We supply robot building kits to technical schools, where students build a machine and run it from an industrial controller.
We need a table-top SCARA arm, built from such a kit, that sorts coloured cubes.

1. Volume: 500 arms a year.
2. Work: 30 mm plastic cubes of about 20 g, taken one at a time. Their tops lie 110 mm above the table on the feeder and 190 mm on the stand. The top face may be given an insert up to 20 mm across.
3. Payload 0.25 kg, turned by up to 80 degrees each way.
4. Reach every point from 220 to 380 mm from the shoulder axis, over a sector of 120 degrees.
5. Speeds: shoulder and elbow 120 deg/s, lift 42 mm/s, tool 360 deg/s.
6. Return to a taught point within 2 mm.
7. One person carries it: under 10 kg with its control gear. The cell frame leaves 750 mm of clear height.
8. Students build it from ready modules with hand tools. Most pieces must also serve arms with other link lengths and strokes.
9. Dry classroom, no oil or grease on hands or cubes.
10. Supply 230 V; nothing above 60 V DC on the arm. The controller must know each axis's position.
11. After an emergency stop, motor power is off within 1.5 s. The lift must not fall and the cube must not drop.
12. With the power off, each joint can be moved by hand.
13. It is screwed to a flat table top, which we drill.
14. Our shop moulds, machines, prints and welds, and does sheet work and finishing. Outside firms cast, forge, extrude and cut gears, and we buy drives and controls from catalogues.

# The design

**What the arm has to carry and accelerate**

I allow 1.7 kg for the inner link, 1.5 kg for the outer link and 0.4 kg for the lift rod with its motor. With the 0.25 kg payload, the stretched arm tilts the shoulder with (1.7 × 0.13 + 1.5 × 0.27 + 0.65 × 0.43) × 9.81 = 8.9 N m. Both arm axes are vertical, so their motors see only inertia and friction. The inertia about the shoulder is about 0.3 kg m². Reaching 120 deg/s (2.1 rad/s) in 0.4 s takes 0.3 × 2.1 / 0.4 = 1.6 N m. I rate the joints at 2.5 N m, with 5 N m as the peak.

**One module, used eight times, three with a worm gear**

A belt stage on each joint would be light and efficient, but every link length would need its own belt, and an unpowered lift would run down. I choose a worm gear: one start, 32 teeth, module 1.5, 31 mm between the axes. At 120 deg/s the motor turns at 640 rpm. The lead angle is 6.1 degrees. With a dry friction coefficient of 0.2, about a third of the power arrives, so 2.5 N m needs 2.5 / (32 × 0.33) = 0.24 N m and the peak 0.47 N m. A 42 mm stepper with 0.55 N m at 2 A holds about 0.44 N m at the 1.6 A set. That covers the rating and limits the joint to about 4.6 N m, just under its peak. Its torque at 640 rpm is to be tested.

The wheel is acetal and runs dry on a polished stainless worm. At 5 N m its teeth carry 5 / 0.024 = 208 N. A plain helical wheel would touch the worm at a point, so I curve the teeth round it. That shape can't leave a mould in one piece, so the wheel is two equal halves, held together by the pegs of two hubs.

Each housing is two equal halves in glass-filled nylon, 7,000 plain ones a year, which justifies moulds. Acetal discs on both faces are the joint's bearings. They can shift by 0.1 mm before their screws are tightened, which sets the backlash. The hubs are glass-filled PBT, because nylon takes up water and the journals have only 0.03 mm of play a side.

**One extrusion for links, axles and lift rod**

Separate tubes, keyed shafts and a guide rail would each need their own clamps. One round 20 mm aluminium profile does all three jobs, in ten pieces per arm. Its 9.5 mm passage takes an 8 mm drive shaft, so a motor can sit at one end of a link and its worm at the other. The lift motor therefore hangs behind the elbow. On the head it would add about 0.39 × 0.4² = 0.06 kg m² at the shoulder, a fifth of the total.

**Keeping a long arm level on plastic bearings**

With one housing at the shoulder, bearing play alone lets the tool sink by 0.03 / 22.5 × 427 = 0.6 mm. I fix the middle of three stacked housings to the column and add a pivot in a plain bush above the stack. The play then gives (0.03 + 0.04) / 108 × 427 = 0.3 mm. The inner link is two profiles 110 mm apart, which hold the elbow axle at both ends.

Torque passes from hub to coupling ring through wedge teeth with flanks at 40 degrees. A tie rod on three disc springs presses them together with 920 N, so they lift only at 920 / tan 40° × 0.0138 = 15 N m, three times the peak. The axle profile is 0.7 mm shorter than the stack and takes none of that preload.

A zinc-plated steel fork, cut and bent from 2.5 mm sheet, holds the fixed housing on a 40 × 40 slotted column. Its screws enter from the column's far side, where a key reaches with the arm in place.

The fork closes in the end of the shoulder's worm shaft, where elbow and lift have their knobs. Without a knob the worm would lock the shoulder when the power is off. Its motor therefore has 30 mm of shaft behind, which passes through a hollow-shaft encoder with its lead at the side. The motor's plug begins 13 mm from the axis, so the other joints' 30 mm knob doesn't fit there, and I use a bought one of 20 mm. Even the rated 2.5 N m asks for only 0.24 / 0.01 = 24 N at its rim.

**Lift and tool on one axis**

A screw drive would need its own nut and guides. A rack in the rod's groove uses the same gear module with a 40-tooth pinion, which moves 125.7 mm a turn. Four racks make 188.5 mm; with 6.3 mm at each end, less the 80 mm sleeve, the stroke is 121 mm. The joint's rating is 25 N, against a load of 0.65 × 9.81 = 6.4 N.

The tool shaft runs inside the rod, driven directly by a 28 mm stepper on top. A pin stops it at 95 degrees each way.

A suction cup needs a pump and a hose, and a gripper needs another drive. I use a 20 mm electromagnet and put a steel disc in each cube. A 0.1 mm brass foil on the poles lets the cube go when the current is off. It should leave about 10 N of hold, against 2.5 N of payload; both are to be tested.

**Stopping without dropping anything**

Only the motor supply sees 230 V; the arm runs on 48 V and 24 V. The stop button works a safety relay, which tells the PLC at once to ramp down in 0.6 s and cuts the motor rail after 1 s. The 24 V side stays on, so the magnet holds its cube. There is no brake. The rod's weight puts 6.4 × 0.02 / 32 = 0.004 N m on the worm even without friction, and I expect the motor's detent to hold that.

**Cables that follow two joints**

Leads run outside the arm. Those from the outer link, the head and the elbow's switch gather in a strap on the lower profile. With the elbow motor's leads they drop on the shoulder's axis, where turning only twists them. The lift motor's loop comes near the shoulder as the arm straightens, so the program must stop the elbow 11 degrees short of straight. Shoulder and elbow have inductive home switches, lift and tool home on their stops, and every motor has an encoder.

**Bought parts, assembly and service**

Motors, the shoulder's knob, couplings, shielded 688 bearings, disc springs, magnet, switches and all control gear are bought. Worm shafts are built first, then housings close round them. The links are stacked on their axles, the tie rods tightened, and the top plate's block is clamped last, where the bush has found the pivot. The tool motor and magnet unplug at the head.

**Check against the brief**

1. Volume: not shown yet; most of the repeated pieces are moulded or extruded, but the hours to bore 8,000 discs and turn 8,000 hubs must be worked out.
2. Cube heights: met; the magnet's face travels from 94 to 215 mm above the table. A held cube can't pass over those on the stand (215 - 30 = 185 mm), so the program must go round. No colour sensor is in the model yet; whether the cell has one is to be asked.
3. Payload: to be tested with the foil on. Turning: met, 90 degrees each way.
4. Reach: met, 196 to 427 mm. The shoulder turns 160 degrees, which leaves about 144 degrees common to all radii from 220 to 380 mm. At cube height one end of that sector lies over the control gear; about 130 degrees stay clear.
5. Speeds: the ratios fit; to be tested under load.
6. Return within 2 mm: missed when a point is approached from either side. Up to 0.5 degrees of play a joint is 3.7 mm from the shoulder plus 1.4 mm from the elbow at full reach. Approached always from one side at creep speed, it should hold; to be tested. The rod's guides add up to 0.1 / 40 × 210 = 0.5 mm at the lowest point.
7. Mass: estimated at 8 to 9 kg, to be weighed. Height: met, 650 mm.
8. Hand tools and reuse: met for ready modules. A new link length needs a newly cut and drilled profile, and a new shaft if it is driven; a new stroke needs more or fewer racks, a new rod and tool shaft.
9. Dry running: met at gears and plain bearings; wear is to be tested. The ball bearings hold grease, and one sits just above the cube, so all are bought with shields. These don't seal: if a trial shows oil creeping out, that one must be a 688-2RS.
10. Voltage and position: met, 48 V and four encoders, once homed.
11. Stop: power is off after 1 s, met. Holding the lift and the cube is to be tested. A mains failure, unlike a stop, drops the cube; preventing that needs a 24 V buffer.
12. Moving by hand: met. Shoulder, elbow and lift have knobs, the shoulder's behind its motor, and the tool is turned directly.
13. Table: met, with two corner brackets on the column.
14. Making: met; only extrusion and worm cutting go outside.

The other weak spot is a hard push. No clutch slips, and 5 / 0.427 = 12 N at the tool already reaches the shoulder's peak torque. This stays open: the wheel's teeth must be proved for that torque and a student's push, or a slipping clutch added.

design.py (build123d, millimetres) builds the pieces and their assembly, and ends with product, the parts list, where each made piece names the folder of its shop programs. Part 1 of 3:

FILE: design.py
"""SCARA sorting arm built from a kit of polymer worm gear modules and one grooved aluminium profile."""
import functools
import math

from build123d import *


# ---- The arm
OFFSET = 31  # wheel axis to profile axis
STACK = 55  # from one housing to the next on an axle
ARM_Z = 335  # middle housings above the table
INNER_LINK, OUTER_LINK = 270, 130  # shoulder to elbow, elbow to pinion
TAIL = 155  # joint axis to motor face
COLUMN, COLUMN_H, COLUMN_X = 40, 650, 52  # side, height, shoulder axis to its near face
SLOT, SLOT_LIP, SLOT_DEEP = 8, 4.5, 12.2  # slot 8 of the 40 series

# ---- Gears
WHEEL_M, WHEEL_Z, WHEEL_OD, GEAR_W, PRESSURE = 1.5, 32, 52, 10, 20
BACKLASH = 0.15  # set by shifting the discs toward the worm before their screws are tightened; with the journals' play a joint has under 0.5 deg
CROWNING = 0.04  # relief of each flank at the wheel's faces, which lets the wheel sink by its end play
WORM_D = 2 * OFFSET - WHEEL_M * WHEEL_Z
WORM_TIP, WORM_ROOT, LEAD = WORM_D + 2 * WHEEL_M, WORM_D - 2.5 * WHEEL_M, math.pi * WHEEL_M
WORM_L, WORM_THREAD, WORM_HUB, WORM_PIN, WORM_PIN_AT = 32, 22, 10.1, 2, 13.5
PINION_M, PINION_Z, PINION_W, PINION_BACKLASH = 1, 40, 7, 0.1
RACK_TEETH, RACKS, RACK_W, RACK_MARGIN = 15, 4, 7.4, 6.3  # the margin lies between the rack's end and a clamp nut
RACK_PITCH = math.pi * PINION_M
RACK_L = RACKS * RACK_TEETH * RACK_PITCH
RACK_LINE = OFFSET - PINION_M * PINION_Z / 2  # rod axis to pitch line
PEG, PEG_R, PEG_L, PEG_PRESS = 3.4, 15.5, 8, 0.05  # pegs from hub to wheel
DOGS, DOG_DEEP, DOG_FLAT, DOG_ANGLE = 12, 1.8, 0.8, 40  # wedge teeth between hub and coupling ring: the tie rod seats them without play

TOOTH = 360 / WHEEL_Z
SHOULDER, ELBOW, PINION = -7.5 * TOOTH, 4.5 * TOOTH, 0.25 * TOOTH

# ---- Profile and shafts
PROFILE, PASSAGE = 20, 9.5
ANCHOR_W, ANCHOR_LIP, ANCHOR_FLOOR, ANCHOR_ROOM = 4.8, 8, 6, 7.8  # the two anchoring grooves
RACK_GROOVE, RACK_LIP, RACK_FLOOR, RACK_ROOM = 7.8, 8.2, 6, 12.8
STRIP_W, STRIP_FLOOR = 5.6, 8.3  # groove for a measuring strip; it takes the adapters' keys
SHAFT, SHAFT_FLAT, FLAT_L, LEAD_IN = 8, 0.5, 10, 0.3
GROUND_R = SHAFT / 2 - 0.02  # worm, bearings and coupling slide on
BEARING_D, BEARING_W, CUP_FLOOR, CUP_FLANGE_R = 16, 5, 2, 12.4  # ball bearing 688
SEAT_R, SEAT_LIP = BEARING_D / 2 - 0.02, 6.9  # its seat is bored in the moulding; the lip touches the outer ring only
CUP_END = WORM_L / 2 + BEARING_W + CUP_FLOOR  # the cups' backs, where the profiles end
NUT_L, NUT_TOP, LOCATING_HOLE = 9, 9.7, 3.1  # slot nuts, and the holes under them that take the screws' tips
AXLE_PLAY, END_CHAMFER = 0.15, 0.6  # a side, for the extrusion's tolerance; lead-in of axles and rod
ROD_GROOVE_D, ROD_GROOVE_PLAY = 19.2, 0.15  # grooves for the rod rings

# ---- Mouldings
WALL, DRAFT, PLAY, END_PLAY = 2, 0.6, 0.1, 0.2  # play: a side, where mouldings run or slide; end play: along a stack
HOUSING_R, HOUSING_TOP_R, HOUSING_H = 40, 36.4, 18
SLEEVE_R, SLEEVE_END, SLEEVE_ROOM, SLEEVE_MOUTH = 16, 40, 14.3, 12.8
FLANGE_R, FLANGE_IN, FLANGE_OUT = 14.2, 4.5, 2.1  # flange of clamp sleeves and bushes, behind the sleeve's end
GATE_FLAT = FLANGE_R - 0.5  # a flat on that flange keeps the gate's vestige off the housing
SLEEVE_SCREW, SLEEVE_SEAT, ROD_RELIEF = 31.5, 12.5, 0.6  # the rack module's ribs stand so far off the rod
WINDOW, WINDOW_AT = (4.8, 2.2), (11.5, -39.5)
CORNER_Y, CORNER_SEAT = 43.8, 3
DISC_R, DISC_FACE_R, DISC_Z, DISC_COLLAR_R = 36, 31, 25, 17.4
GROOVE_IN, GROOVE_OUT, GROOVE_DEEP = 16.5, 18.5, 5
RIM_R, RIM_SEAT, RIM_ANGLES = 31.5, 20.3, (342, 54, 126, 198, 270)  # the first two screws reach the other half
LOCATOR, LOCATOR_R, LOCATOR_ANGLE = 2.5, 35.3, 20  # pin and socket between the halves
HOLE_R, PILOT_ANGLES, THROUGH_ANGLES = 26.5, (67.5, 112.5, 247.5, 292.5), (22.5, 157.5, 202.5, 337.5)
PILOT, THROUGH = 2.4, 3.3  # for thread-forming screws 3
JOURNAL_R, HUB_BORE_R, HUB_FLANGE_R, HUB_FLANGE_Z, HUB_SEAT, HUB_END = 15, 12.5, 18, 8, 10, 22.5
JOURNAL_PLAY, JOURNAL_STOCK = 0.03, 0.2  # a side; the discs are bored and the hubs turned
RING_R, RING_GAP, RING_SKIRT, RING_SEAT = 36.4, STACK - 2 * DISC_Z, 4.7, 2
RING_ROOM, SKIRT_WALL, SKIRT_L = 0.5, 1.5, 4.4  # a coupling ring turns clear of the next disc and its screws; the hubs' flanges carry the weight
CAP_T, CAP_SPIGOT, CAP_ANGLES, AXLE_SLEEVE = 2.5, 2.8, PILOT_ANGLES[::2], 28
CLAMP_R, CLAMP_L, CLAMP_GAP, CLAMP_RIBS = 15, 21.5, 1.2, 24  # the gap is the travel left to a tight nut
THREAD, THREAD_PITCH, THREAD_L, RELIEF_D, RELIEF_W = 25, 1.5, 9.5, 23, 2.5
NOSE_L, JAW_CONE, JAW_END, JAW_LAND, JAW_R, SLIT, NUT_THREAD_L = 10.5, 14.3, 19.5, 2.7, (11.7, 10.8), 1.6, 10.7
RUN_OUT = 2  # of the clamp sleeves' thread, which has no relief; the nuts' mouths are plain so far
COLLAR_L, KNOB_L, KNOB_GAP, KNOB_SCREW, KNOB_BORE = 5, 21, 0.5, 11, 17
ADAPTER_L, ADAPTER_FLANGE, WRIST_L, WRIST_FLANGE, WRIST_SIDE, FOOT_L, KEY_HOLE = 39, 6, 35, 4, 29, 10, 4.5
COUPLING_D, COUPLING_L, COUPLING_HUB, COUPLING_SCREW = 20, 25, 8, 4  # jaw couplings
COUPLING_AT, WRIST_COUPLING_AT, SHAFT_IN = 10, 6, 10  # from the motor's face; the shaft's length in the coupling

# ---- Motors: side, length, corner, front and rear bell, screw square, screw, its depth, shaft length, encoder
NEMA17 = dict(side=42.3, long=48, corner=4.5, front=8, rear=9, square=31, screw=3, deep=4.5, shaft=24, encoder=14)
NEMA11 = dict(side=28, long=51, corner=2.5, front=6, rear=8, square=23, screw=2.5, deep=2.5, shaft=20, encoder=13)
MOTOR_PILOT, MOTOR_SHAFT, PLUG_AT, PLUG_L = 22, 5, 17, 24
REAR_SHAFT, REAR_KNOB_AT, REAR_KNOB_L, SIDE_LEAD = 30, 15, 18, (10, 11)  # behind the shoulder motor's back: shaft and knob, which clears the plug; and where its encoder's lead leaves at the side
MAGNET_D, MAGNET_L, MAGNET_STUD, STUD_RELIEF, CUBE, CUBE_DISC_T = 20, 15, 6, 1.6, 30, 2
SHIM_D, SHIM_T = 19, 0.1  # a brass foil on the poles: about 10 N with current and under 0.05 N without, so the 0.2 N cube drops
BOOT_L, ENCODER_LEAD, MAGNET_LEAD, WRIST_PLUG_L, LEAD_PLUG_L = 10, 8, 4, 7, 24  # strain reliefs, their places, and the plugs at the head
WRIST_STOP, STOP_PIN_AT, STOP_PIN_R = 95, WRIST_L - 1.5, 7.8  # a pin in the tool shaft meets the adapter's floor at this angle each way

# ---- Lengths that follow
TIE_END, AXLE_GAP = DISC_Z - 0.5, 0.7  # the tie rods end under the caps; the axles are shorter than the stacks, and take none of the preload
SPRINGS, SPRING_D, SPRING_T, SPRING_FITTED = 3, 23, 0.9, 1.1  # disc springs in series, 1.7 free: 920 N over 1.8 mm
CLAMP_END = SLEEVE_END + CLAMP_GAP + CLAMP_L
PROFILE_TAIL = TAIL - ADAPTER_L
SHAFT_TAIL = TAIL - COUPLING_AT - COUPLING_L + SHAFT_IN
KNOB_AT = SLEEVE_END + COLLAR_L + KNOB_GAP
SHAFT_NOSE = KNOB_AT + KNOB_BORE - 0.5
ROD_L = RACK_L + 2 * (RACK_MARGIN + CLAMP_L + CLAMP_GAP)  # between the sockets' floors
PROFILES = {"Stub": 21, "Shoulder profile": PROFILE_TAIL - CUP_END, "Upper profile": PROFILE_TAIL + INNER_LINK - CUP_END,
            "Lower profile": INNER_LINK + 2 * CLAMP_END, "Outer profile": PROFILE_TAIL + OUTER_LINK - CUP_END, "Lift rod": ROD_L,
            "Long axle": 2 * (STACK + HUB_SEAT) - AXLE_GAP, "Head axle": STACK + 2 * HUB_SEAT - AXLE_GAP}
CHAMFERED = ("Long axle", "Head axle", "Lift rod")
ROD_GROOVE_W = JAW_LAND + 2 * ROD_GROOVE_PLAY
ROD_GROOVE_AT = JAW_END - JAW_LAND / 2  # its middle, from each end
SHAFTS = {"Shoulder shaft": (SHAFT_TAIL, CUP_END - 0.5), "Elbow shaft": (SHAFT_TAIL + INNER_LINK, SHAFT_NOSE), "Lift shaft": (SHAFT_TAIL + OUTER_LINK, SHAFT_NOSE)}  # behind and before the worm
TOOL_COLLAR, TOOL_COLLAR_D, FOOT_FLOOR, SPACER_D = 1, 10, 2, 18  # the wrist's shaft and bearing
TOOL_SHAFT_L = WRIST_L - WRIST_COUPLING_AT - COUPLING_L + SHAFT_IN + ROD_L + FOOT_L + TOOL_COLLAR  # to the magnet's back
CLIP_AT, CLIP_GROOVE, CLIP_W = FOOT_FLOOR + BEARING_W + TOOL_COLLAR, 7.6, 0.9  # DIN 471, from the magnet's back
SLEEVES = {"Axle sleeve": (AXLE_SLEEVE, WALL, STACK - 2 * HUB_END), "Bearing spacer": (SPACER_D, 1.5, FOOT_L - FOOT_FLOOR - BEARING_W)}  # tube, wall, length

# ---- Shoulder mounting
FORK_T, FORK_IN, FORK_EAR_R, FORK_SCREW, FORK_TAB, CLINCH_HOLE = 2.5, SLEEVE_END, 18, 31, 24, 8.7
LOCK_NUT_AF, LOCK_NUT_H, FORK_SLOT = 30, 3.5, 20  # the rear ear, its slot's lean from upright and its lock nut
FORK_NECK = FORK_T + LOCK_NUT_H
PLATE_T, PLATE_W, PLATE_Z, PLATE_SCREWS = 5, 40, STACK + DISC_Z + 1, (46.5, 13)
BLOCK_T, BLOCK_H, BLOCK_TAP, BLOCK_DRILL = 10, 25, 9, 12
COLUMN_HOLES = (ARM_Z - FORK_SCREW, ARM_Z + FORK_SCREW, ARM_Z + PLATE_Z - BLOCK_H / 2)  # fork and block are screwed from the far side, where a key always reaches
PIVOT_D, PIVOT_BODY, PIVOT_HOLES, BUSH_D, WASHER_D, WASHER_T = 12, 24.6, 9, 14, 24, 2  # pivot and tie rods
PIVOT_R, PIVOT_L, PIVOT_SHOULDER = PIVOT_D / 2 - 0.01, PLATE_Z + PLATE_T - STACK - HUB_SEAT, DISC_Z - HUB_SEAT - 1
ANCHOR_L, ANCHOR_TAP, ANCHOR_DRILL = FORK_IN - CUP_END, 4.3, 5.1  # the plug between shoulder housing and fork
BRACKET, BRACKET_W, BRACKET_T, BRACKET_HOLE = 38, 36, 5, 21
# Each home switch lies under a profile at the negative end of its joint's range, and is covered from 4 deg inside that end to 6 deg beyond it
SHOULDER_SWITCH, ELBOW_SWITCH, SWITCH_Y = 22, 80, 15  # behind the column; behind the elbow, and beside the lower profile
SWITCH_L, SWITCH_TIP, HOLDER_W, HOLDER_T = 45, STACK - PROFILE / 2 - 1.5, 14, 5
ANGLE_W, ANGLE_TOP, ANGLE_SCREW, ANGLE_HOLES = 18, 25, 39, (6.6, 8.2)  # the shoulder switch's bracket: width, its shelf above the arm, its screw below the shelf, holes
STRAP_AT, STRAP_W, BUNDLE_Y, BUNDLE_R = 125, 16, -20, 8
TAIL_TIE_AT, TAIL_TIE_W, PAIR_R, WRIST_TIE_Y, WRIST_BODY = 134, 3.6, 5.5, 17.5, 27.2  # the ties on the adapters
HEAD_CLIP, COLUMN_CLIP, COLUMN_CLIP_Z = (8, 1.2, 12, 10, 4.4), (16, 1.3, 16, 12, 5.3), 74  # loop, band, screw to loop, width, hole
LOCATING = {"Upper profile": [PROFILE_TAIL + x for x in (-SLEEVE_SCREW, SLEEVE_SCREW, INNER_LINK - SLEEVE_SCREW)], "Outer profile": [PROFILE_TAIL + x for x in (-SLEEVE_SCREW, SLEEVE_SCREW)],
            "Lower profile": [CLAMP_END + x for x in (-SLEEVE_SCREW, SLEEVE_SCREW, INNER_LINK - ELBOW_SWITCH, INNER_LINK - SLEEVE_SCREW, INNER_LINK + SLEEVE_SCREW)]}  # holes, from the tail end

# ---- Control gear on the table
RAIL_X, RAIL_Y, RAIL_L, RAIL_W, RAIL_H = 70, 118, 325, 35, 7.5  # EN 60715
RAIL_SIZES = {"PLC": (71, 100, 68, 4), "Stepper terminal": (24, 100, 68, 4), "Input terminal": (12, 100, 68, 2), "Output terminal": (12, 100, 68, 2),
              "Terminal block": (24, 80, 45, 4), "Safety relay": (22.5, 90, 68, 3), "Contactor": (27, 85, 65, 4), "Logic supply": (40, 90, 100, 6)}  # width, length, height, columns of terminals
SOCKET_X, SOCKET_Y, SOCKET_DEEP = 6, 16, 8
MAINS_BOX, MAINS_BOX_AT = (130, 110, 92), (-78, 118)
STOP_BOX, STOP_BUTTONS, STOP_AT = (106, 68, 53), 42, (480, -400)  # at the operator's side, outside the arm's sweep
MAINS_PLUG_AT = (-92, 246, 18.5)
GLAND_L, GLAND_Z, CORD_GRIP_AT = 20, 13.5, (-45, 25)  # cable entries of stop station and motor supply
MOTOR_CABLE, SIGNAL_CABLE, WIRE_PAIR, POWER_CABLE, MAINS_CORD, ARCH_R, WIRE_BEND = 5.5, 4.5, 3, 6, 7.2, 22, 10

ON = (Align.CENTER, Align.CENTER, Align.MIN)
UNDER = (Align.CENTER, Align.CENTER, Align.MAX)


def lean(height):
    return height * math.tan(math.radians(DRAFT))


def polar(r, angle):
    return r * math.cos(math.radians(angle)), r * math.sin(math.radians(angle))


def half_section(*points):
    """The outline (r, z) of a round piece."""
    with BuildSketch(Plane.XZ) as outline:
        Polygon(*points, align=None)
    return outline.sketch


def both_sides(points):
    """An outline that is symmetric about x, from its upper half."""
    return [*points, *[(x, -y) for x, y in reversed(points)]]


def pin(d, z0, z1):
    """A round boss or hole with draft: d across at z0, narrower toward z1."""
    with BuildPart() as cone:
        revolve(half_section((0, z0), (d / 2, z0), (d / 2 - lean(abs(z1 - z0)), z1), (0, z1)), Axis.Z)
    return cone.part


def rib(x0, x1, y0, y1, z0, z1):
    """A block with draft: full size at z0, smaller toward z1."""
    with BuildPart() as block:
        for z, less in ((z0, 0), (z1, 2 * lean(abs(z1 - z0)))):
            with BuildSketch(Plane.XY.offset(z)):
                with Locations(((x0 + x1) / 2, (y0 + y1) / 2)):
                    Rectangle(abs(x1 - x0) - less, abs(y1 - y0) - less)
        loft(ruled=True)
    return block.part


def around(r, angles, z=0):
    return [Rot(0, 0, a) * Pos(r, 0, z) for a in angles]


# ---------------------------------------------------------------- the gear module
def housing_body(barrel_in, sleeve_r, sleeve_end):
    """Barrel and tangential sleeve of one half: its skin, or the room inside."""
    top = HOUSING_H - barrel_in
    with BuildPart() as body:
        with BuildSketch(Plane.YZ):
            with Locations((-OFFSET, 0)):
                Circle(sleeve_r)
        extrude(amount=sleeve_end, both=True)
        add(rib(-sleeve_end, sleeve_end, -60, 0, 0, HOUSING_H), mode=Mode.INTERSECT)
        with BuildSketch(Plane.XZ):
            with BuildLine():
                crown = TangentArc((HOUSING_R - barrel_in, 0), (HOUSING_TOP_R - 0.65 * barrel_in, top), tangent=polar(1, 92))
                Polyline(crown @ 1, (0, top), (0, 0), crown @ 0)
            make_face()
        revolve(axis=Axis.Z)
    return body.part


def housing_room(rack):
    """What the core forms: the room, less ribs and bosses."""
    roof, outer = HOUSING_H - WALL + 0.5, -OFFSET - SLEEVE_R - 1
    groove = SLEEVE_END - FLANGE_IN - PLAY
    with BuildPart() as room:
        add(housing_body(WALL, SLEEVE_ROOM, SLEEVE_END - FLANGE_OUT + lean(FLANGE_R)))
        for s in (1, -1):
            for x in () if rack else (CUP_END - CUP_FLOOR - 2.7, CUP_END):  # seat of the bearing cup, and the stop that takes the worm's thrust off its flange
                add(rib(s * x, s * (x + 2.2), outer, -OFFSET + 12, roof, 0), mode=Mode.SUBTRACT)
            add(rib(s * (groove - 2.2), s * groove, outer, -OFFSET + SLEEVE_R, roof, 0), mode=Mode.SUBTRACT)  # seat of the profile
            add(rib(s * (SLEEVE_SCREW - 4.2), s * (groove - 1), -OFFSET - 4.2, -OFFSET + 4.2, roof, 8), mode=Mode.SUBTRACT)
            add(rib(s * (SLEEVE_SCREW - 3.6), s * (groove - 1), outer, -CORNER_Y + 3.7, roof, 0), mode=Mode.SUBTRACT)
            add(rib(s * (groove - 1), s * SLEEVE_END, -OFFSET - 1.4, -OFFSET + 1.4, roof, FLANGE_R - 1.1), mode=Mode.SUBTRACT)  # key for the flanges
        with Locations(*around(RIM_R, RIM_ANGLES[:4])):
            add(pin(7.2, roof, 0), mode=Mode.SUBTRACT)
            add(rib(0, 9, -1.6, 1.6, roof, 0), mode=Mode.SUBTRACT)
        with Locations(*around(RIM_R, RIM_ANGLES[4:])):
            add(pin(7.2, roof, RIM_SEAT - 10), mode=Mode.SUBTRACT)
        with Locations(*around(LOCATOR_R, (LOCATOR_ANGLE, 180 - LOCATOR_ANGLE))):
            add(rib(-2.4, 5, -2.4, 2.4, roof, 0), mode=Mode.SUBTRACT)
        if rack:  # posts for two of the head screws; the other two run beside the rim's bosses
            with Locations(*around(HOLE_R, THROUGH_ANGLES[:2])):
                add(pin(7.2, roof, 0), mode=Mode.SUBTRACT)
    return room.part


@functools.cache
def make_housing_half(rack=False):
    """The rack module's half has another core: only its guide bushes touch the rod."""
    with BuildPart() as half:
        add(housing_body(0, SLEEVE_R, SLEEVE_END))
        fillet([e for e in half.edges() if e.geom_type == GeomType.BSPLINE and abs(e.center().X) < SLEEVE_END - 1], 1.5)
        add(housing_room(rack), mode=Mode.SUBTRACT)
        with Locations(Location((0, -OFFSET, 0), (0, 90, 0))):
            Cylinder(PROFILE / 2 + (ROD_RELIEF if rack else PLAY), 2 * (SLEEVE_END - 4), mode=Mode.SUBTRACT)
            with Locations((0, 0, SLEEVE_END - 1), (0, 0, 1 - SLEEVE_END)):
                Cylinder(SLEEVE_MOUTH, 4, mode=Mode.SUBTRACT)
        add(rib(4 - SLEEVE_END, SLEEVE_END - 4, -OFFSET, -OFFSET + SLEEVE_MOUTH, 0, RACK_W / 2 + 0.6), mode=Mode.SUBTRACT)  # way for a rack
        with Locations((0, 0, HOUSING_H)):
            Hole(DISC_COLLAR_R + PLAY, WALL + 0.1)
            with Locations(*around(HOLE_R, PILOT_ANGLES + THROUGH_ANGLES)):
                Hole(THROUGH / 2, WALL + 0.1)
        with Locations(*around(RIM_R, RIM_ANGLES[:2]), *around(HOLE_R, THROUGH_ANGLES[:2] * rack)):
            add(pin(THROUGH + 0.4, 0, HOUSING_H), mode=Mode.SUBTRACT)
        with Locations(*[(s * WINDOW_AT[0], WINDOW_AT[1], SLEEVE_R) for s in (1, -1)]):
            Box(*WINDOW, SLEEVE_R / 2, align=UNDER, mode=Mode.SUBTRACT)
        with Locations(*around(LOCATOR_R, [LOCATOR_ANGLE])):
            Cylinder(LOCATOR / 2, 2, align=UNDER)
        chamfer(half.edges().group_by(Axis.Z)[0], LEAD_IN)
        with Locations(*around(LOCATOR_R, [180 - LOCATOR_ANGLE])):
            Cylinder(LOCATOR / 2 + PLAY, 2.5, align=ON, mode=Mode.SUBTRACT)
        with Locations(*around(RIM_R, RIM_ANGLES[2:])):
            for end in (0, HOUSING_H):
                add(pin(PILOT + 0.1, end, HOUSING_H / 2), mode=Mode.SUBTRACT)
        with Locations((SLEEVE_SCREW, -OFFSET), (-SLEEVE_SCREW, -OFFSET)):
            add(pin(6.1, HOUSING_H, SLEEVE_SEAT), mode=Mode.SUBTRACT)
            Hole(1.6)
        with Locations((SLEEVE_SCREW, -CORNER_Y)):
            add(rib(-2.4, 2.4, -6, 2.4, HOUSING_H, CORNER_SEAT), mode=Mode.SUBTRACT)
            Hole(1.2)
        with Locations((-SLEEVE_SCREW, -CORNER_Y)):
            Cylinder(0.9, 7.2, align=ON, mode=Mode.SUBTRACT)
    return half.part


@functools.cache
def make_face_disc(blank=False):
    under, foot, floor = DISC_Z - 2.2, HUB_FLANGE_Z + END_PLAY + 0.05, DISC_Z - GROOVE_DEEP
    bore = lambda z: JOURNAL_R - (JOURNAL_STOCK + lean(z - foot)) * blank
    with BuildPart() as disc:
        revolve(half_section((JOURNAL_R + 0.4, foot), (DISC_COLLAR_R - lean(10), foot), (DISC_COLLAR_R, HOUSING_H),
                             (GROOVE_OUT + 1.8, HOUSING_H), (GROOVE_OUT + 1.9, under), (DISC_FACE_R - 1, under), (DISC_R - 2.2, HOUSING_H + 0.6),
                             (DISC_R - 2.1, HOUSING_H), (DISC_R, HOUSING_H), (DISC_R - 0.05, HOUSING_H + 1.6), (DISC_FACE_R, DISC_Z),
                             (GROOVE_OUT, DISC_Z), (GROOVE_OUT, DISC_Z - CAP_SPIGOT), (GROOVE_OUT - 0.1, floor), (GROOVE_IN + 0.1, floor), (GROOVE_IN, DISC_Z),
                             (bore(DISC_Z), DISC_Z), (bore(foot), foot + JOURNAL_R + 0.4 - bore(foot))), Axis.Z)
        with BuildSketch(Plane.YZ):  # index notch in the cone
            Polygon((DISC_FACE_R, DISC_Z), (DISC_FACE_R, DISC_Z - 0.4), (DISC_R, HOUSING_H + 1.2), (DISC_R, DISC_Z), align=None)
        extrude(amount=0.7, both=True, mode=Mode.SUBTRACT)
        with PolarLocations(0, 3, 90):
            add(rib(GROOVE_IN - 0.5, GROOVE_OUT + 0.5, -0.8, 0.8, floor - 0.5, DISC_Z - CAP_SPIGOT - 0.2))
        with BuildPart(mode=Mode.PRIVATE) as bosses:
            with Locations(*around(HOLE_R, PILOT_ANGLES + THROUGH_ANGLES)):
                add(pin(5.8, under + 0.3, HOUSING_H))
                add(rib(0, 9, -1, 1, under + 0.3, HOUSING_H))
            with Locations(*around(RIM_R, RIM_ANGLES)):
                add(pin(9, under + 0.3, HOUSING_H))
            revolve(half_section((0, HOUSING_H), (DISC_R - 1, HOUSING_H), (DISC_R - 1, HOUSING_H + 1), (DISC_FACE_R - 1, DISC_Z - 1), (0, DISC_Z - 1)), Axis.Z, mode=Mode.INTERSECT)
        add(bosses.part)
        with Locations(*around(RIM_R, RIM_ANGLES)):
            add(pin(6.1, DISC_Z, RIM_SEAT), mode=Mode.SUBTRACT)
            Hole(THROUGH / 2, 2 * DISC_Z)
        for angles, d in ((PILOT_ANGLES, PILOT), (THROUGH_ANGLES, THROUGH)):
            with Locations(*around(HOLE_R, angles)):
                Cylinder(d / 2, DISC_Z, align=ON, mode=Mode.SUBTRACT)
    return disc.part


def axle_keys(z0, z1):
    """Four lands that guide the profile in a bore, and two keys that clock it by its anchoring grooves; all have a lead-in at z1."""
    nose, out = z1 - math.copysign(1, z1 - z0), HUB_BORE_R + 1
    with BuildPart() as keys:
        for count, angle, inside, width in ((4, 45, PROFILE / 2 + AXLE_PLAY, 3.6), (2, 0, ANCHOR_LIP - 0.5, ANCHOR_W - 2 * AXLE_PLAY)):
            with BuildPart(mode=Mode.PRIVATE) as key:
                for z, less in ((z0, 0), (nose, lean(abs(nose - z0))), (z1, 0.5)):
                    with BuildSketch(Plane.XY.offset(z)):
                        with Locations((out, 0)):
                            Rectangle(out - inside - less, width - 2 * less, align=(Align.MAX, Align.CENTER))
                loft(ruled=True)
            with PolarLocations(0, count, angle):
                add(key.part)
    return keys.part


def dogs(short):
    """A crown of wedge teeth that hang from z = 0, so much short of a notch's floor."""
    half = lambda depth: DOG_FLAT / 2 + (DOG_DEEP - depth) * math.tan(math.radians(DOG_ANGLE))
    with BuildPart(mode=Mode.PRIVATE) as dog:
        with BuildSketch(Plane.YZ.offset(HUB_BORE_R - 1)):
            Polygon(*[(y, z) for z, y in both_sides([(END_PLAY, half(-END_PLAY)), (short - DOG_DEEP, half(DOG_DEEP - short))])], align=None)
        extrude(amount=JOURNAL_R - HUB_BORE_R + 2)
    with BuildPart() as crown:
        with PolarLocations(0, DOGS):
            add(dog.part)
    return crown.part


@functools.cache
def make_hub(blank=False):
    foot, r = GEAR_W / 2, JOURNAL_R - JOURNAL_PLAY
    journal = lambda z: r + (JOURNAL_STOCK + lean(HUB_END - z)) * blank
    with BuildPart() as hub:
        revolve(half_section((HUB_BORE_R - lean(HUB_END - foot), foot), (HUB_FLANGE_R, foot), (HUB_FLANGE_R - 0.05, HUB_FLANGE_Z), (journal(HUB_FLANGE_Z), HUB_FLANGE_Z),
                             (journal(HUB_END), HUB_END - 0.4 - journal(HUB_END) + r), (r - 0.4, HUB_END), (HUB_BORE_R, HUB_END)), Axis.Z)
        add(axle_keys(foot, HUB_SEAT))
        with Locations((0, 0, HUB_END)):
            add(dogs(0), mode=Mode.SUBTRACT)
        with Locations(*around(PEG_R, (0, 120, 240), foot)):
            Cylinder(PEG / 2, PEG_L, align=UNDER)
        chamfer(hub.edges().group_by(Axis.Z)[0], 0.4)
    return hub.part


def peg_holes():
    with BuildPart() as holes:
        with PolarLocations(PEG_R, 6):
            Cylinder((PEG - PEG_PRESS) / 2, GEAR_W)
    return holes.part


def gear_hub(bore, outside):
    """The middle of wheel, pinion and spacer: a tube and six bosses for the hubs' pegs."""
    face = GEAR_W / 2
    with BuildPart() as hub:
        revolve(half_section((bore, 0), (bore + lean(face), face), (outside - lean(face), face), (outside, 0), (outside - lean(face), -face), (bore + lean(face), -face)), Axis.Z)
        with PolarLocations(PEG_R, 6):
            add(pin(PEG + 2.4, 0, face))
            add(pin(PEG + 2.4, 0, -face))
    return hub.part


def gear_outline(module, teeth, backlash):
    """Involute teeth."""
    r = module * teeth / 2
    base, tip, root = r * math.cos(math.radians(PRESSURE)), r + module, r - 1.25 * module
    involute = lambda at: math.tan(math.acos(min(base / at, 1))) - math.acos(min(base / at, 1))
    width = lambda at: (math.pi * module - 2 * backlash) / (4 * r) + involute(r) - involute(at)
    point = lambda at, k, side: polar(at, 360 * k / teeth + side * math.degrees(width(at)))
    with BuildLine() as outline:
        for k in range(teeth):
            for side in (-1, 1):
                ThreePointArc(point(root, k, side), point(r, k, side), point(tip, k, side))
            Line(point(tip, k, -1), point(tip, k, 1))
            Line(point(root, k, 1), point(root, k + 1, -1))
    return Face(outline.wire())


def tooth_gap(z):
    """What the worm's thread sweeps out of the wheel at height z as the two roll on each other; it opens toward -y."""
    r, slope, rise = WHEEL_M * WHEEL_Z / 2, math.tan(math.radians(PRESSURE)), LEAD / (2 * math.pi)
    reach = lambda radius, h: math.sqrt(max(radius ** 2 - h ** 2, 0))  # from the worm's axis toward the wheel
    thread = lambda y, h, side: side * (LEAD / 4 + BACKLASH / 2 + CROWNING * (2 * h / GEAR_W) ** 2 - (math.hypot(y, h) - WORM_D / 2) * slope) + rise * math.atan2(h, y)

    def contact(y, h, side):
        at = (y - WORM_D / 2) / (side * slope * y / math.hypot(y, h) + rise * h / (y ** 2 + h ** 2))
        return Vector(at, y - OFFSET, z).rotate(Axis.Z, math.degrees((thread(y, h, side) - at) / r))

    root, ends = WORM_TIP / 2 + WHEEL_M / 4, []
    with BuildLine() as gap:
        for side, h in ((-1, z), (1, max(z, 2))):  # one flank runs straight for 2 mm, so that it leaves the mould
            tip, edge = reach(WORM_TIP / 2, h), min(OFFSET - reach(WORM_D / 2 - WHEEL_M, h), WHEEL_OD / 2) + 0.3
            span = next(k / 50 for k in range(200) if math.hypot(*tuple(contact(tip - k / 50, h, side))[:2]) > edge)
            flank = [contact(tip - k * span / 3, h, side) for k in range(4)]
            add(Edge.make_spline(flank, parameters=[0, 1, 2, 3]))
            ends.append((Vector((flank[0].X + thread(reach(root, h), h, side)) / 2, reach(root, z) - OFFSET, z), flank[-1]))
            Line(ends[-1][0], flank[0])
        for pair in zip(*ends):
            Line(*pair)
    return Face(gap.wire())


WHEEL_RIM = WHEEL_M * (WHEEL_Z / 2 - 1.25) - WALL


@functools.cache
def make_worm_wheel_half():
    """Two of these, back to back on the hubs' pegs, are a throated wheel that bears on the worm along a line."""
    face, tip = GEAR_W / 2, WHEEL_OD / 2
    with BuildPart(mode=Mode.PRIVATE) as gap:
        loft([tooth_gap(k * (face + 0.2) / 5 - 0.1) for k in range(6)])
    with BuildPart(mode=Mode.PRIVATE) as sector:
        with BuildSketch(Plane.XZ.rotated((0, 0, -90 - TOOTH / 2))):
            Polygon((HUB_BORE_R, 0), (tip, 0), (tip, face), (WHEEL_RIM + 1, face), (WHEEL_RIM, WALL), (HUB_BORE_R, WALL), align=None)
            with Locations((OFFSET, 0)):
                Circle(WORM_D / 2 - WHEEL_M, mode=Mode.SUBTRACT)
        revolve(axis=Axis.Z, revolution_arc=TOOTH)
        add(gap.part, mode=Mode.SUBTRACT)
    with BuildPart(mode=Mode.PRIVATE) as middle:
        add(gear_hub(PROFILE / 2 + 2 * AXLE_PLAY, HUB_BORE_R + 0.9))
        split(bisect_by=Plane.XY)
    with BuildPart() as wheel:  # a wheel in two halves
        with PolarLocations(0, WHEEL_Z, TOOTH / 2):
            add(sector.part)
        add(middle.part)
        add(peg_holes(), mode=Mode.SUBTRACT)
    return wheel.part


@functools.cache
def make_pinion():
    with BuildPart() as pinion:
        extrude(gear_outline(PINION_M, PINION_Z, PINION_BACKLASH), PINION_W / 2, both=True)
        with Locations((0, 0, 1.5), Location((0, 0, -1.5), (180, 0, 0))):
            Cylinder(PEG_R + 1, GEAR_W, align=ON, mode=Mode.SUBTRACT)
        Cylinder(PROFILE / 2 + 1, GEAR_W, mode=Mode.SUBTRACT)
        add(gear_hub(PROFILE / 2 + 2 * AXLE_PLAY, HUB_BORE_R + 0.9))
        add(peg_holes(), mode=Mode.SUBTRACT)
    return pinion.part


@functools.cache
def make_hub_spacer():
    with BuildPart() as spacer:
        add(gear_hub(HUB_BORE_R - 0.5, HUB_BORE_R + 2))
        add(peg_holes(), mode=Mode.SUBTRACT)
    return spacer.part


def ring_body(gap, wall=WALL, skirt=RING_SKIRT):
    """The ring between two housings: a skirt over each disc's cone, a web, a rim and eight bosses."""
    mid, tip = RING_GAP / 2, RING_GAP / 2 + skirt
    upper = [(RING_R, 0), (RING_R - lean(tip), tip), (RING_R - 0.55, tip), (RING_R - wall + 0.1, tip - 1.5), (RING_R - wall, 1.2), (HUB_BORE_R + 2.6, 1.2)]
    with BuildPart() as ring:
        revolve(half_section(*[(r, mid + z) for r, z in upper], *[(r, mid - z) for r, z in upper[:0:-1]]), Axis.Z)
        with Locations((0, 0, 0)):
            Cylinder(DISC_FACE_R - 0.5, gap, align=ON)
        with BuildSketch(Plane.XY):
            Circle(DISC_FACE_R - 2.5)
            with Locations(*around(HOLE_R, PILOT_ANGLES + THROUGH_ANGLES)):
                Circle(4.3, mode=Mode.SUBTRACT)
        pocket = ring.pending_faces[0]
        extrude(amount=mid - 1.2, mode=Mode.SUBTRACT)
        extrude(pocket.moved(Pos(0, 0, gap)), mid + 1.2 - gap, mode=Mode.SUBTRACT)
        Hole(HUB_BORE_R + 2.6, 2 * RING_GAP)
    return ring.part


@functools.cache
def make_coupling_ring():
    mid, end = RING_GAP / 2, GEAR_W / 2 - END_PLAY  # only the wedge teeth touch the hubs
    with BuildPart() as ring:
        add(ring_body(RING_GAP - RING_ROOM, SKIRT_WALL, SKIRT_L))
        with Locations((0, 0, mid)):
            Cylinder(HUB_BORE_R + 3, 2.4)
            Cylinder(HUB_BORE_R + 1, 2.4, mode=Mode.SUBTRACT)
        outside = JOURNAL_R - 0.3
        revolve(half_section((HUB_BORE_R, mid), (HUB_BORE_R + lean(end), mid + end), (outside - lean(end), mid + end), (outside, mid),
                             (outside - lean(end), mid - end), (HUB_BORE_R + lean(end), mid - end)), Axis.Z)
        with BuildPart(mode=Mode.PRIVATE) as crown:
            add(dogs(END_PLAY))
            revolve(half_section((HUB_BORE_R + lean(end), END_PLAY), (outside - lean(end), END_PLAY), (outside - 0.1, -DOG_DEEP), (HUB_BORE_R + 0.1, -DOG_DEEP)), Axis.Z, mode=Mode.INTERSECT)
        with Locations((0, 0, mid - GEAR_W / 2), Location((0, 0, mid + GEAR_W / 2), (0, 180, 0))):
            add(crown.part)
        add(axle_keys(mid, mid + end))
        add(axle_keys(mid, mid - end))
        with Locations(*around(HOLE_R, PILOT_ANGLES + THROUGH_ANGLES, RING_GAP)):
            CounterBoreHole(THROUGH / 2, 3, RING_GAP - RING_SEAT, RING_GAP)
    return ring.part


@functools.cache
def make_joining_ring():
    with BuildPart() as ring:
        add(ring_body(RING_GAP))
        with Locations(*around(HOLE_R, PILOT_ANGLES + THROUGH_ANGLES, RING_GAP)):
            Hole(THROUGH / 2, RING_GAP)
    return ring.part


@functools.cache
def make_face_cap():
    with BuildPart() as cap:
        revolve(half_section((0, 0), (GROOVE_IN + 0.3, 0), (GROOVE_IN + 0.35, -CAP_SPIGOT), (GROOVE_OUT - 0.5, -CAP_SPIGOT), (GROOVE_OUT - END_PLAY, 0.4 - CAP_SPIGOT),
                             (GROOVE_OUT - END_PLAY, 0), (DISC_FACE_R, 0), (DISC_FACE_R - 0.05, 1), (DISC_FACE_R - 1.2, CAP_T), (0, CAP_T)), Axis.Z)
        with Locations(*around(RIM_R, RIM_ANGLES, CAP_T)):
            Hole(3, CAP_T)
        with Locations(*around(HOLE_R, PILOT_ANGLES + THROUGH_ANGLES, CAP_T)):
            Hole(THROUGH / 2, CAP_T)
        with Locations(*around(HOLE_R, CAP_ANGLES, CAP_T)):
            CounterSinkHole(THROUGH / 2, 3, CAP_T, counter_sink_angle=90)
        revolve(half_section((0, CAP_T), (4.3, CAP_T), (4, CAP_T - 0.3), (0, CAP_T - 0.3)), Axis.Z, mode=Mode.SUBTRACT)  # dimple
    return cap.part


@functools.cache
def make_sleeve(name):
    outside, wall, length = SLEEVES[name]
    with BuildPart() as sleeve:
        Cylinder(outside / 2, length, align=ON)
        Hole(outside / 2 - wall)
    return sleeve.part


# ---------------------------------------------------------------- profile, shafts and worm
@functools.cache
def profile_section():
    """Rack groove toward +y, anchoring grooves toward +x and -x, a flat groove toward -y."""
    r = PROFILE / 2
    with BuildSketch() as section:
        Circle(r)
        with PolarLocations(0, 2):
            Polygon(*both_sides([(r + 1, ANCHOR_W / 2), (ANCHOR_LIP, ANCHOR_W / 2), (ANCHOR_LIP, ANCHOR_ROOM / 2), (ANCHOR_LIP - 1, ANCHOR_ROOM / 2), (ANCHOR_FLOOR, 2.6)]), align=None, mode=Mode.SUBTRACT)
        with Locations(Rot(0, 0, 90)):
            Polygon(*both_sides([(r + 1, RACK_GROOVE / 2), (RACK_LIP, RACK_GROOVE / 2), (RACK_FLOOR, RACK_ROOM / 2), (4.3, 4.5), (RACK_FLOOR, 1.8)]), align=None, mode=Mode.SUBTRACT)
        with Locations(Rot(0, 0, -90)):
            Polygon(*both_sides([(r + 1, STRIP_W / 2), (STRIP_FLOOR, STRIP_W / 2)]), align=None, mode=Mode.SUBTRACT)
            Polygon(*both_sides([(PASSAGE / 2 + 0.1, 1.8), (6.2, 1.8), (6.2, 6.2), (4.9, 6.2), (2.4, 3.4)]), align=None, mode=Mode.SUBTRACT)
        Circle(PASSAGE / 2, mode=Mode.SUBTRACT)
        fillet(section.vertices(), 0.4)
    return section.sketch


@functools.cache
def make_profile(name):
    length, r = PROFILES[name], PROFILE / 2
    with BuildPart() as profile:
        extrude(profile_section(), length)
        for end, way in ((0, 1), (length, -1)) if name in CHAMFERED else ():
            revolve(half_section((r - END_CHAMFER, end), (r + 1, end), (r + 1, end + way * (END_CHAMFER + 1))), Axis.Z, mode=Mode.SUBTRACT)
        for z in (ROD_GROOVE_AT, length - ROD_GROOVE_AT) if name == "Lift rod" else ():
            with Locations((0, 0, z - ROD_GROOVE_W / 2)):
                add(make_tube(PROFILE + 2, ROD_GROOVE_D, ROD_GROOVE_W), mode=Mode.SUBTRACT)
        for z in LOCATING.get(name, ()):
            with Locations(Location((-ANCHOR_LIP, 0, z), (0, -90, 0))):
                Hole(LOCATING_HOLE / 2, ANCHOR_LIP - PASSAGE / 2 + 1)
    return profile.part


def slot_nut(outline):
    with BuildPart() as nut:
        with BuildSketch(Plane.YZ):
            Polygon(*[(y, z) for z, y in both_sides(outline)], align=None)
        extrude(amount=NUT_L / 2, both=True)
        Hole(1.5, 2 * NUT_TOP)
    return nut.part


ANCHOR_NUT = [(NUT_TOP, ANCHOR_W / 2 - 0.1), (ANCHOR_LIP, ANCHOR_W / 2 - 0.1), (ANCHOR_LIP, ANCHOR_ROOM / 2 - 0.3), (ANCHOR_LIP - 1, ANCHOR_ROOM / 2 - 0.3), (ANCHOR_FLOOR + 0.15, 2.45)]


def dovetail(top, play):
    """Half of what fits the rack groove, as (height, half width)."""
    slope = (RACK_ROOM - RACK_GROOVE) / 2 / (RACK_LIP - RACK_FLOOR)
    wing = RACK_FLOOR + 0.9
    flank = lambda y: RACK_ROOM / 2 - play - slope * (y - RACK_FLOOR)
    return [(top, RACK_W / 2), (RACK_FLOOR + (RACK_ROOM / 2 - play - RACK_W / 2) / slope, RACK_W / 2), (wing, flank(wing)), (RACK_FLOOR + 0.05, flank(wing))]


DOVETAIL_NUT = [(NUT_TOP, ANCHOR_W / 2), *dovetail(NUT_TOP - 0.5, 0.05)]


@functools.cache
def make_slot_nut():
    return slot_nut(ANCHOR_NUT)


@functools.cache
def make_dovetail_nut():
    return slot_nut(DOVETAIL_NUT)


@functools.cache
def make_rack():
    """Along x, teeth toward +y, half a gap at each end."""
    pitch, flank = RACK_PITCH, math.tan(math.radians(PRESSURE))
    tip, root = RACK_LINE + PINION_M, RACK_LINE - 1.25 * PINION_M
    with BuildPart() as rack:
        with BuildSketch(Plane.YZ):
            Polygon(*both_sides(dovetail(tip, 0.2)), align=None)
        extrude(amount=RACK_TEETH * pitch)
        with BuildSketch():
            with Locations(*[(k * pitch, 0) for k in range(RACK_TEETH + 1)]):
                Polygon(*[(s * (pitch / 4 + (y - RACK_LINE) * flank), y) for s, y in ((-1, root), (1, root), (1, tip + 0.1), (-1, tip + 0.1))], align=None)
        extrude(amount=RACK_W, both=True, mode=Mode.SUBTRACT)
    return rack.part


@functools.cache
def make_worm():
    flank, root, tip, end = math.tan(math.radians(PRESSURE)), WORM_ROOT / 2, WORM_TIP / 2, WORM_THREAD / 2
    gap = lambda r: LEAD / 4 + (r - WORM_D / 2) * flank
    with BuildPart(mode=Mode.PRIVATE) as turn:
        with BuildLine() as path:
            Helix(LEAD, LEAD, WORM_D / 2)
        with BuildSketch(Plane.XZ):
            Polygon((root, -gap(root)), (tip + 0.3, -gap(tip + 0.3)), (tip + 0.3, gap(tip + 0.3)), (root, gap(root)), align=None)
        sweep(path=path.wire(), is_frenet=True)
    with BuildPart() as worm:
        outline = [(WORM_L / 2, SHAFT / 2), (WORM_L / 2, WORM_HUB / 2), (end, WORM_HUB / 2), (end, tip - 1.5), (end - 1.5, tip)]
        revolve(half_section(*[(r, z) for z, r in outline], *[(r, -z) for z, r in outline[::-1]]), Axis.Z)
        for k in range(-4, 3):  # right hand, one start
            add(turn.part.moved(Pos(0, 0, (k + 0.25) * LEAD)), mode=Mode.SUBTRACT)
        with Locations(Location((0, 0, WORM_PIN_AT), (0, 90, 0))):
            Hole(WORM_PIN / 2)
    return worm.part


def shaft_flats(name):
    tail, nose = SHAFTS[name]
    return [FLAT_L / 2 - tail] + [nose - FLAT_L / 2] * (nose > KNOB_AT)


@functools.cache
def make_shaft(name):
    """The worm's middle lies at z = 0; flats for the coupling and the knob face -x."""
    tail, nose = SHAFTS[name]
    with BuildPart() as shaft:
        with Locations((0, 0, -tail)):
            Cylinder(GROUND_R, tail + nose, align=ON)
        chamfer(shaft.edges().filter_by(GeomType.CIRCLE), LEAD_IN)
        with Locations(*[(SHAFT_FLAT - SHAFT / 2 - 1, 0, z) for z in shaft_flats(name)]):
            Box(2, SHAFT, FLAT_L, mode=Mode.SUBTRACT)
        with Locations(Location((0, 0, WORM_PIN_AT), (0, 90, 0))):
            Hole(WORM_PIN / 2)
    return shaft.part


TOOL_PIN_AT = TOOL_COLLAR + FOOT_L + ROD_L + WRIST_L - STOP_PIN_AT


@functools.cache
def make_tool_shaft():
    """The magnet's back lies at z = 0, its M4 stud below."""
    r = GROUND_R
    with BuildPart() as shaft:
        revolve(half_section((0, -MAGNET_STUD), (1.5, -MAGNET_STUD), (2, 0.5 - MAGNET_STUD), (2, -STUD_RELIEF), (1.5, -STUD_RELIEF), (1.5, 0), (r, 0),
                             (r, CLIP_AT), (CLIP_GROOVE / 2, CLIP_AT), (CLIP_GROOVE / 2, CLIP_AT + CLIP_W), (r, CLIP_AT + CLIP_W),
                             (r, TOOL_SHAFT_L - LEAD_IN), (r - LEAD_IN, TOOL_SHAFT_L), (0, TOOL_SHAFT_L)), Axis.Z)
        with Locations((SHAFT_FLAT - SHAFT / 2 - 1, 0, TOOL_SHAFT_L - FLAT_L / 2)):
            Box(2, SHAFT, FLAT_L, mode=Mode.SUBTRACT)
        with Locations(Location((0, 0, TOOL_PIN_AT), (0, 90, 0))):
            Hole(WORM_PIN / 2)
    return shaft.part


def bearing_seat(top, floor, blank):
    """(r, z) from the lead-in down to the lip; the mould leaves stock for the boring bar."""
    mouth, r = SEAT_R + LEAD_IN, SEAT_R - 0.2 * blank
    return [(mouth, top), (r, top - (mouth - r)), (r - lean(top - floor) * blank, floor), (SEAT_LIP, floor)]


@functools.cache
def make_bearing_cup(blank=False):
    top, r = CUP_FLOOR + BEARING_W, PROFILE / 2 + 0.05
    with BuildPart() as cup:
        revolve(half_section((SEAT_LIP, 0), (CUP_FLANGE_R, 0), (CUP_FLANGE_R, CUP_FLOOR), (r, CUP_FLOOR), (r - lean(BEARING_W), top), *bearing_seat(top, CUP_FLOOR, blank)), Axis.Z)
    return cup.part


# ---------------------------------------------------------------- clamps, bushes and adapters
JAW_OUTSIDE = [(JAW_R[0], NOSE_L), (JAW_R[0] - 0.06, JAW_CONE), (JAW_R[1], JAW_END)]
JAW_IN = PROFILE / 2 - 0.02  # the nut's cone has closed the jaws on the profile
JAW_TIP = [(JAW_IN + LEAD_IN, JAW_END), (JAW_IN, JAW_END - LEAD_IN), (JAW_IN, JAW_END - JAW_LAND), (PROFILE / 2 + AXLE_PLAY, JAW_END - JAW_LAND - 1)]
BEAD_IN = ROD_GROOVE_D / 2 - 0.02
BEAD_TIP = [(PROFILE / 2 + PLAY, JAW_END), (BEAD_IN, JAW_END - 0.8), (BEAD_IN, JAW_END - JAW_LAND), (PROFILE / 2 + AXLE_PLAY, JAW_END - JAW_LAND)]


def raised(points, by):
    return [(r, z + by) for r, z in points]


def sleeve_bore(neck):
    bore, end = PROFILE / 2 + AXLE_PLAY, neck + NOSE_L
    return [(bore + 0.4, end), (bore, end - 0.4), (bore + lean(end), -1), (PROFILE / 2 + 1.2, -2.5), (PROFILE / 2 + 1.4, -FLANGE_IN)]


def threaded_nose(z, rest, blank):
    """The section of the clamp nut's thread from z on, closed by the rest of an outline (r, z)."""
    crest = THREAD / 2
    moulded = [(crest + 0.05 + lean(THREAD_L), 0), (crest + 0.05, THREAD_L - 0.05)]
    cut = [(RELIEF_D / 2, 0), (RELIEF_D / 2, RELIEF_W), (crest, RELIEF_W), (crest, THREAD_L)]  # a cut thread with its relief
    return half_section(*raised((moulded if blank else cut) + rest, z))


def socket_nose(z, blank):
    """The nose of adapters and foot: it takes a profile's end, and backs the clamp ring."""
    bore = PROFILE / 2 + PLAY
    return threaded_nose(z, [(JAW_R[0], NOSE_L), (bore + 0.4, NOSE_L), (bore + lean(NOSE_L), NOSE_L - 0.5), (bore, 0)], blank)


def strip_key(z):
    """A key for the profile's flat groove."""
    return rib(AXLE_PLAY - STRIP_W / 2, STRIP_W / 2 - AXLE_PLAY, -PROFILE / 2 - 0.5, -STRIP_FLOOR - AXLE_PLAY, z, z + THREAD_L)


def sleeve_flange(bore):
    """What sits in the end of a housing's sleeve, whose end face is z = 0."""
    with BuildPart() as flange:
        revolve(half_section((bore + 0.4, -FLANGE_IN), (FLANGE_R, -FLANGE_IN), (FLANGE_R - 0.04, -FLANGE_OUT), (SLEEVE_MOUTH - 0.04, -FLANGE_OUT), (SLEEVE_MOUTH - 0.08, 0),
                             (bore, 0), (bore, 0.4 - FLANGE_IN)), Axis.Z)
        with PolarLocations(FLANGE_R, 2):
            add(rib(-1.25, 1.25, -1.55, 1.55, 0, -FLANGE_IN), mode=Mode.SUBTRACT)
    return flange.part


@functools.cache
def make_clamp_sleeve(neck=0, blank=False):
    """The threaded nose on a housing, which backs a clamp ring. A neck takes the fork's ear and its lock nut."""
    crest, end = THREAD / 2, neck + THREAD_L
    thread = [(crest + 0.02 + lean(end), 0), (crest + 0.02, end)] if blank else [(crest, 0), (crest, end)]  # a cut thread
    with BuildPart() as sleeve:
        add(sleeve_flange(PROFILE / 2 + 1.5))
        revolve(half_section(*thread, (JAW_R[0], neck + NOSE_L), *sleeve_bore(neck), (crest, -FLANGE_IN), *[(crest, 0)] * blank), Axis.Z)
        split(bisect_by=Plane.XZ.offset(GATE_FLAT), keep=Keep.BOTTOM)
    return sleeve.part


@functools.cache
def make_clamp_ring(bead=False):
    """The jaw of every clamp: a slit cone between nose and nut. On the rod its bead lies in a groove, where the nut locks it."""
    with BuildPart() as ring:
        revolve(half_section(*JAW_OUTSIDE, *(BEAD_TIP if bead else JAW_TIP), (PROFILE / 2 + 0.5, NOSE_L)), Axis.Z)
        add(rib(-SLIT / 2, SLIT / 2, 0, THREAD / 2, JAW_END, NOSE_L), mode=Mode.SUBTRACT)
    return ring.part

def ribbed_grip(length, nose_r):
    """The outside of clamp nuts and knobs."""
    with BuildPart() as grip:
        with BuildSketch(Plane.XZ):
            with BuildLine():
                side = Line((CLAMP_R, 0), (CLAMP_R - 0.25, 10))
                nose = TangentArc(side @ 1, (nose_r, length), tangent=side % 1)
                Polyline(nose @ 1, (0, length), (0, 0), side @ 0)
            make_face()
        revolve(axis=Axis.Z)
        fillet(grip.edges().group_by(Axis.Z)[-1], 1)
        with PolarLocations(0, CLAMP_RIBS, 180 / CLAMP_RIBS):
            add(rib(CLAMP_R - 0.75, CLAMP_R + 1, -0.65, 0.65, length, 1), mode=Mode.SUBTRACT)
    return grip.part


@functools.cache
def make_clamp_nut(blank=False):
    core, cone, mouth = (THREAD - THREAD_PITCH) / 2, JAW_CONE - CLAMP_GAP, PROFILE / 2 + 0.2
    bore = [(THREAD / 2 + 0.4, 0), (THREAD / 2 + 0.1, RUN_OUT)]
    bore += [(core + lean(cone - RUN_OUT) - 0.06, RUN_OUT)] if blank else [(THREAD / 2, RUN_OUT), (THREAD / 2, NUT_THREAD_L), (core, NUT_THREAD_L), (core, cone - 0.05)]
    with BuildPart() as nut:
        add(ribbed_grip(CLAMP_L, 12.4))
        revolve(half_section((0, 0), *bore, (JAW_R[0] - 0.06, cone), (JAW_R[1], JAW_END - CLAMP_GAP), (JAW_R[1] - 0.2, JAW_END + 0.1), (mouth, JAW_END + 0.1),
                             (mouth, CLAMP_L - LEAD_IN), (mouth + LEAD_IN, CLAMP_L), (0, CLAMP_L)), Axis.Z, mode=Mode.SUBTRACT)
    return nut.part


@functools.cache
def make_end_collar():
    bore = PROFILE / 2 + PLAY
    with BuildPart() as collar:
        add(sleeve_flange(bore))
        revolve(half_section((bore, 0), (CLAMP_R, 0), (CLAMP_R - lean(COLLAR_L), COLLAR_L), (CLAMP_R - WALL, COLLAR_L), (CLAMP_R - WALL - 0.05, 2.5), (bore, 2.5)), Axis.Z)
    return collar.part


@functools.cache
def make_guide_bush():
    with BuildPart() as bush:
        add(sleeve_flange(PROFILE / 2 + PLAY))
        with PolarLocations(0, 2):
            add(rib(ANCHOR_LIP, PROFILE / 2 + 1, PLAY - ANCHOR_W / 2, ANCHOR_W / 2 - PLAY, -FLANGE_IN, 0))
        add(rib(-RACK_W / 2 - 0.4, RACK_W / 2 + 0.4, 0, FLANGE_R + 1, 0, -FLANGE_IN), mode=Mode.SUBTRACT)
        split(bisect_by=Plane.XZ.offset(GATE_FLAT), keep=Keep.BOTTOM)
    return bush.part


def knob_moulding():
    roof = KNOB_L - 2.5
    with BuildPart() as knob:
        add(ribbed_grip(KNOB_L, 13.2))
        revolve(half_section((0, 0), (CLAMP_R - 2.4, 0), (CLAMP_R - 2.7, 10), (11.3, roof), (7.6, roof), (7.4, 1), (0, 1)), Axis.Z, mode=Mode.SUBTRACT)
        add(rib(-CLAMP_R + 1.5, -SHAFT / 2 - 1, -3, 3, roof - 5, KNOB_SCREW - 3))  # boss for the set screw
        add(rib(-CLAMP_R + 3, -SHAFT / 2 - 1, -3, 3, roof + 0.5, roof - 5))
        add(pin(SHAFT + 0.2 + 2 * lean(KNOB_BORE), 0, roof), mode=Mode.SUBTRACT)
        revolve(half_section((8, KNOB_L), (8.4, KNOB_L - 0.5), (10, KNOB_L - 0.5), (10.4, KNOB_L)), Axis.Z, mode=Mode.SUBTRACT)
    return knob.part


@functools.cache
def make_knob():
    with BuildPart() as knob:
        add(knob_moulding())
        with Locations(Location((-CLAMP_R - 1, 0, KNOB_SCREW), (0, -90, 0))):
            Hole(1.5, CLAMP_R + 1)  # M3 for the set screw
    return knob.part


def motor_screws(motor):
    half = motor["square"] / 2
    return [(x, y) for x in (-half, half) for y in (-half, half)]


def adapter_room(length):
    with BuildPart() as room:
        add(pin(MOTOR_PILOT + 0.3, 0, length - 2.5))
        with Locations((0, 0, length)):
            Cylinder(SHAFT / 2 + 1, 2.5, align=UNDER)
    return room.part


def motor_outline(motor, less=0.0):
    with BuildSketch() as outline:
        Rectangle(motor["side"] - 2 * less, motor["side"] - 2 * less)
        chamfer(outline.vertices(), motor["corner"] - 0.6 * less)
    return outline.sketch


ADAPTER_WINDOW = COUPLING_AT + COUPLING_L - COUPLING_SCREW
WRIST_WINDOW = WRIST_COUPLING_AT + COUPLING_L - COUPLING_SCREW


@functools.cache
def make_motor_adapter(blank=False):
    with BuildPart() as adapter:
        extrude(motor_outline(NEMA17), ADAPTER_FLANGE, taper=1)
        with BuildSketch():
            add(motor_outline(NEMA17, WALL))
            Circle(CLAMP_R - 0.5, mode=Mode.SUBTRACT)
            with Locations(*motor_screws(NEMA17)):
                Rectangle(8, 8, mode=Mode.SUBTRACT)
        extrude(amount=ADAPTER_FLANGE - 3, mode=Mode.SUBTRACT)
        add(pin(2 * CLAMP_R + 0.2, ADAPTER_FLANGE - 1, ADAPTER_L))
        revolve(socket_nose(ADAPTER_L, blank), Axis.Z)
        add(strip_key(ADAPTER_L))
        add(adapter_room(ADAPTER_L), mode=Mode.SUBTRACT)
        with Locations(*motor_screws(NEMA17)):  # NEMA 17 face
            Hole(1.7, 2 * ADAPTER_FLANGE)
            Cylinder(1.7, ADAPTER_FLANGE, align=ON, mode=Mode.SUBTRACT)
        with Locations(Location((-CLAMP_R - 1, 0, ADAPTER_WINDOW), (0, -90, 0))):
            Hole(KEY_HOLE / 2, CLAMP_R)
    return adapter.part


@functools.cache
def make_wrist_adapter(blank=False):
    with BuildPart() as adapter:
        with BuildSketch():
            RectangleRounded(WRIST_SIDE, WRIST_SIDE, 2)
        extrude(amount=WRIST_FLANGE, taper=1)
        add(pin(WRIST_BODY, 0, WRIST_L))
        with PolarLocations(0, 4):
            for y in (-5.5, 5.5):
                add(rib(10, NEMA11["side"] / 2 + 0.3, y - 1, y + 1, WRIST_FLANGE - 1, WRIST_L - 4))
        add(pin(WRIST_BODY - 2 * lean(WRIST_L - 1), WRIST_L - 1, WRIST_L))
        revolve(socket_nose(WRIST_L, blank), Axis.Z)
        add(strip_key(WRIST_L))
        add(adapter_room(WRIST_L), mode=Mode.SUBTRACT)
        with BuildSketch(Plane.XY.offset(WRIST_L)):  # the stop pin's way
            Circle(STOP_PIN_R + 0.5)
            with Locations((-WORM_PIN / 2 / math.sin(math.radians(WRIST_STOP)), 0)):
                Polygon((0, 0), polar(PROFILE, WRIST_STOP), (-PROFILE, 0), polar(PROFILE, -WRIST_STOP), align=None, mode=Mode.SUBTRACT)
        extrude(amount=-3, mode=Mode.SUBTRACT)
        with Locations(*motor_screws(NEMA11)):  # NEMA 11 face
            Cylinder(1.4, WRIST_FLANGE, align=ON, mode=Mode.SUBTRACT)
        with Locations(Location((-CLAMP_R - 1, 0, WRIST_WINDOW), (0, -90, 0))):
            Hole(KEY_HOLE / 2, CLAMP_R)
    return adapter.part


@functools.cache
def make_rod_foot(blank=False):
    """The rod's end stands on z = 0; below it the seat of the tool shaft's bearing."""
    seat = FOOT_FLOOR - FOOT_L
    with BuildPart() as foot:
        revolve(half_section((SEAT_LIP, -FOOT_L), (11, -FOOT_L), (12, 1 - FOOT_L), (CLAMP_R - 1.8, -2.5), (CLAMP_R - 0.1, -1.5), (CLAMP_R, 0), (SPACER_D / 2 + 0.2, 0),
                             (SPACER_D / 2 + 0.15, seat + BEARING_W - 0.2), *bearing_seat(seat + BEARING_W - 0.2, seat, blank)), Axis.Z)
        revolve(socket_nose(0, blank), Axis.Z)
    return foot.part


# ---------------------------------------------------------------- column and shoulder mounting
@functools.cache
def column_section():
    face = COLUMN / 2
    with BuildSketch() as section:
        RectangleRounded(COLUMN, COLUMN, 4)
        with PolarLocations(0, 4):
            Polygon(*both_sides([(face + 1, SLOT / 2), (face - SLOT_LIP, SLOT / 2), (face - SLOT_LIP, 7), (face - WALL, 7), (face - WALL, 10), (face - 6.5, 10), (face - SLOT_DEEP, 4.6)]), align=None, mode=Mode.SUBTRACT)
        Circle(3.4, mode=Mode.SUBTRACT)
        fillet([v for v in section.vertices() if 4 < math.hypot(v.X, v.Y) < face + 2], 0.4)
        with GridLocations(30, 30, 2, 2):
            RectangleRounded(6, 6, 2, mode=Mode.SUBTRACT)
    return section.sketch


@functools.cache
def make_column():
    with BuildPart() as column:
        extrude(column_section(), COLUMN_H)
        with Locations(*[Location((COLUMN / 2, 0, z), (0, 90, 0)) for z in COLUMN_HOLES]):
            CounterBoreHole(3.3, 5.5, SLOT_DEEP, COLUMN)
    return column.part


FORK_BACK = COLUMN_X - OFFSET  # sleeve axis to the column


def ear_hole(rear):
    """Seen along the sleeve, +x toward the column. The front ear takes an M6 screw; the fork sleeve's neck drops into the rear one."""
    neck = THREAD + 0.2
    with BuildSketch() as hole:
        Circle(neck / 2 if rear else 3.3)
        if rear:
            Rectangle(neck, 2 * FORK_EAR_R, FORK_SLOT, align=(Align.CENTER, Align.MIN))
    return hole.sketch


def fork_tabs():
    with BuildSketch() as tabs:
        RectangleRounded(FORK_TAB, 2 * FORK_SCREW + 18, 5)
        with Locations((0, FORK_SCREW), (0, -FORK_SCREW)):
            Circle(CLINCH_HOLE / 2, mode=Mode.SUBTRACT)
    return tabs.sketch
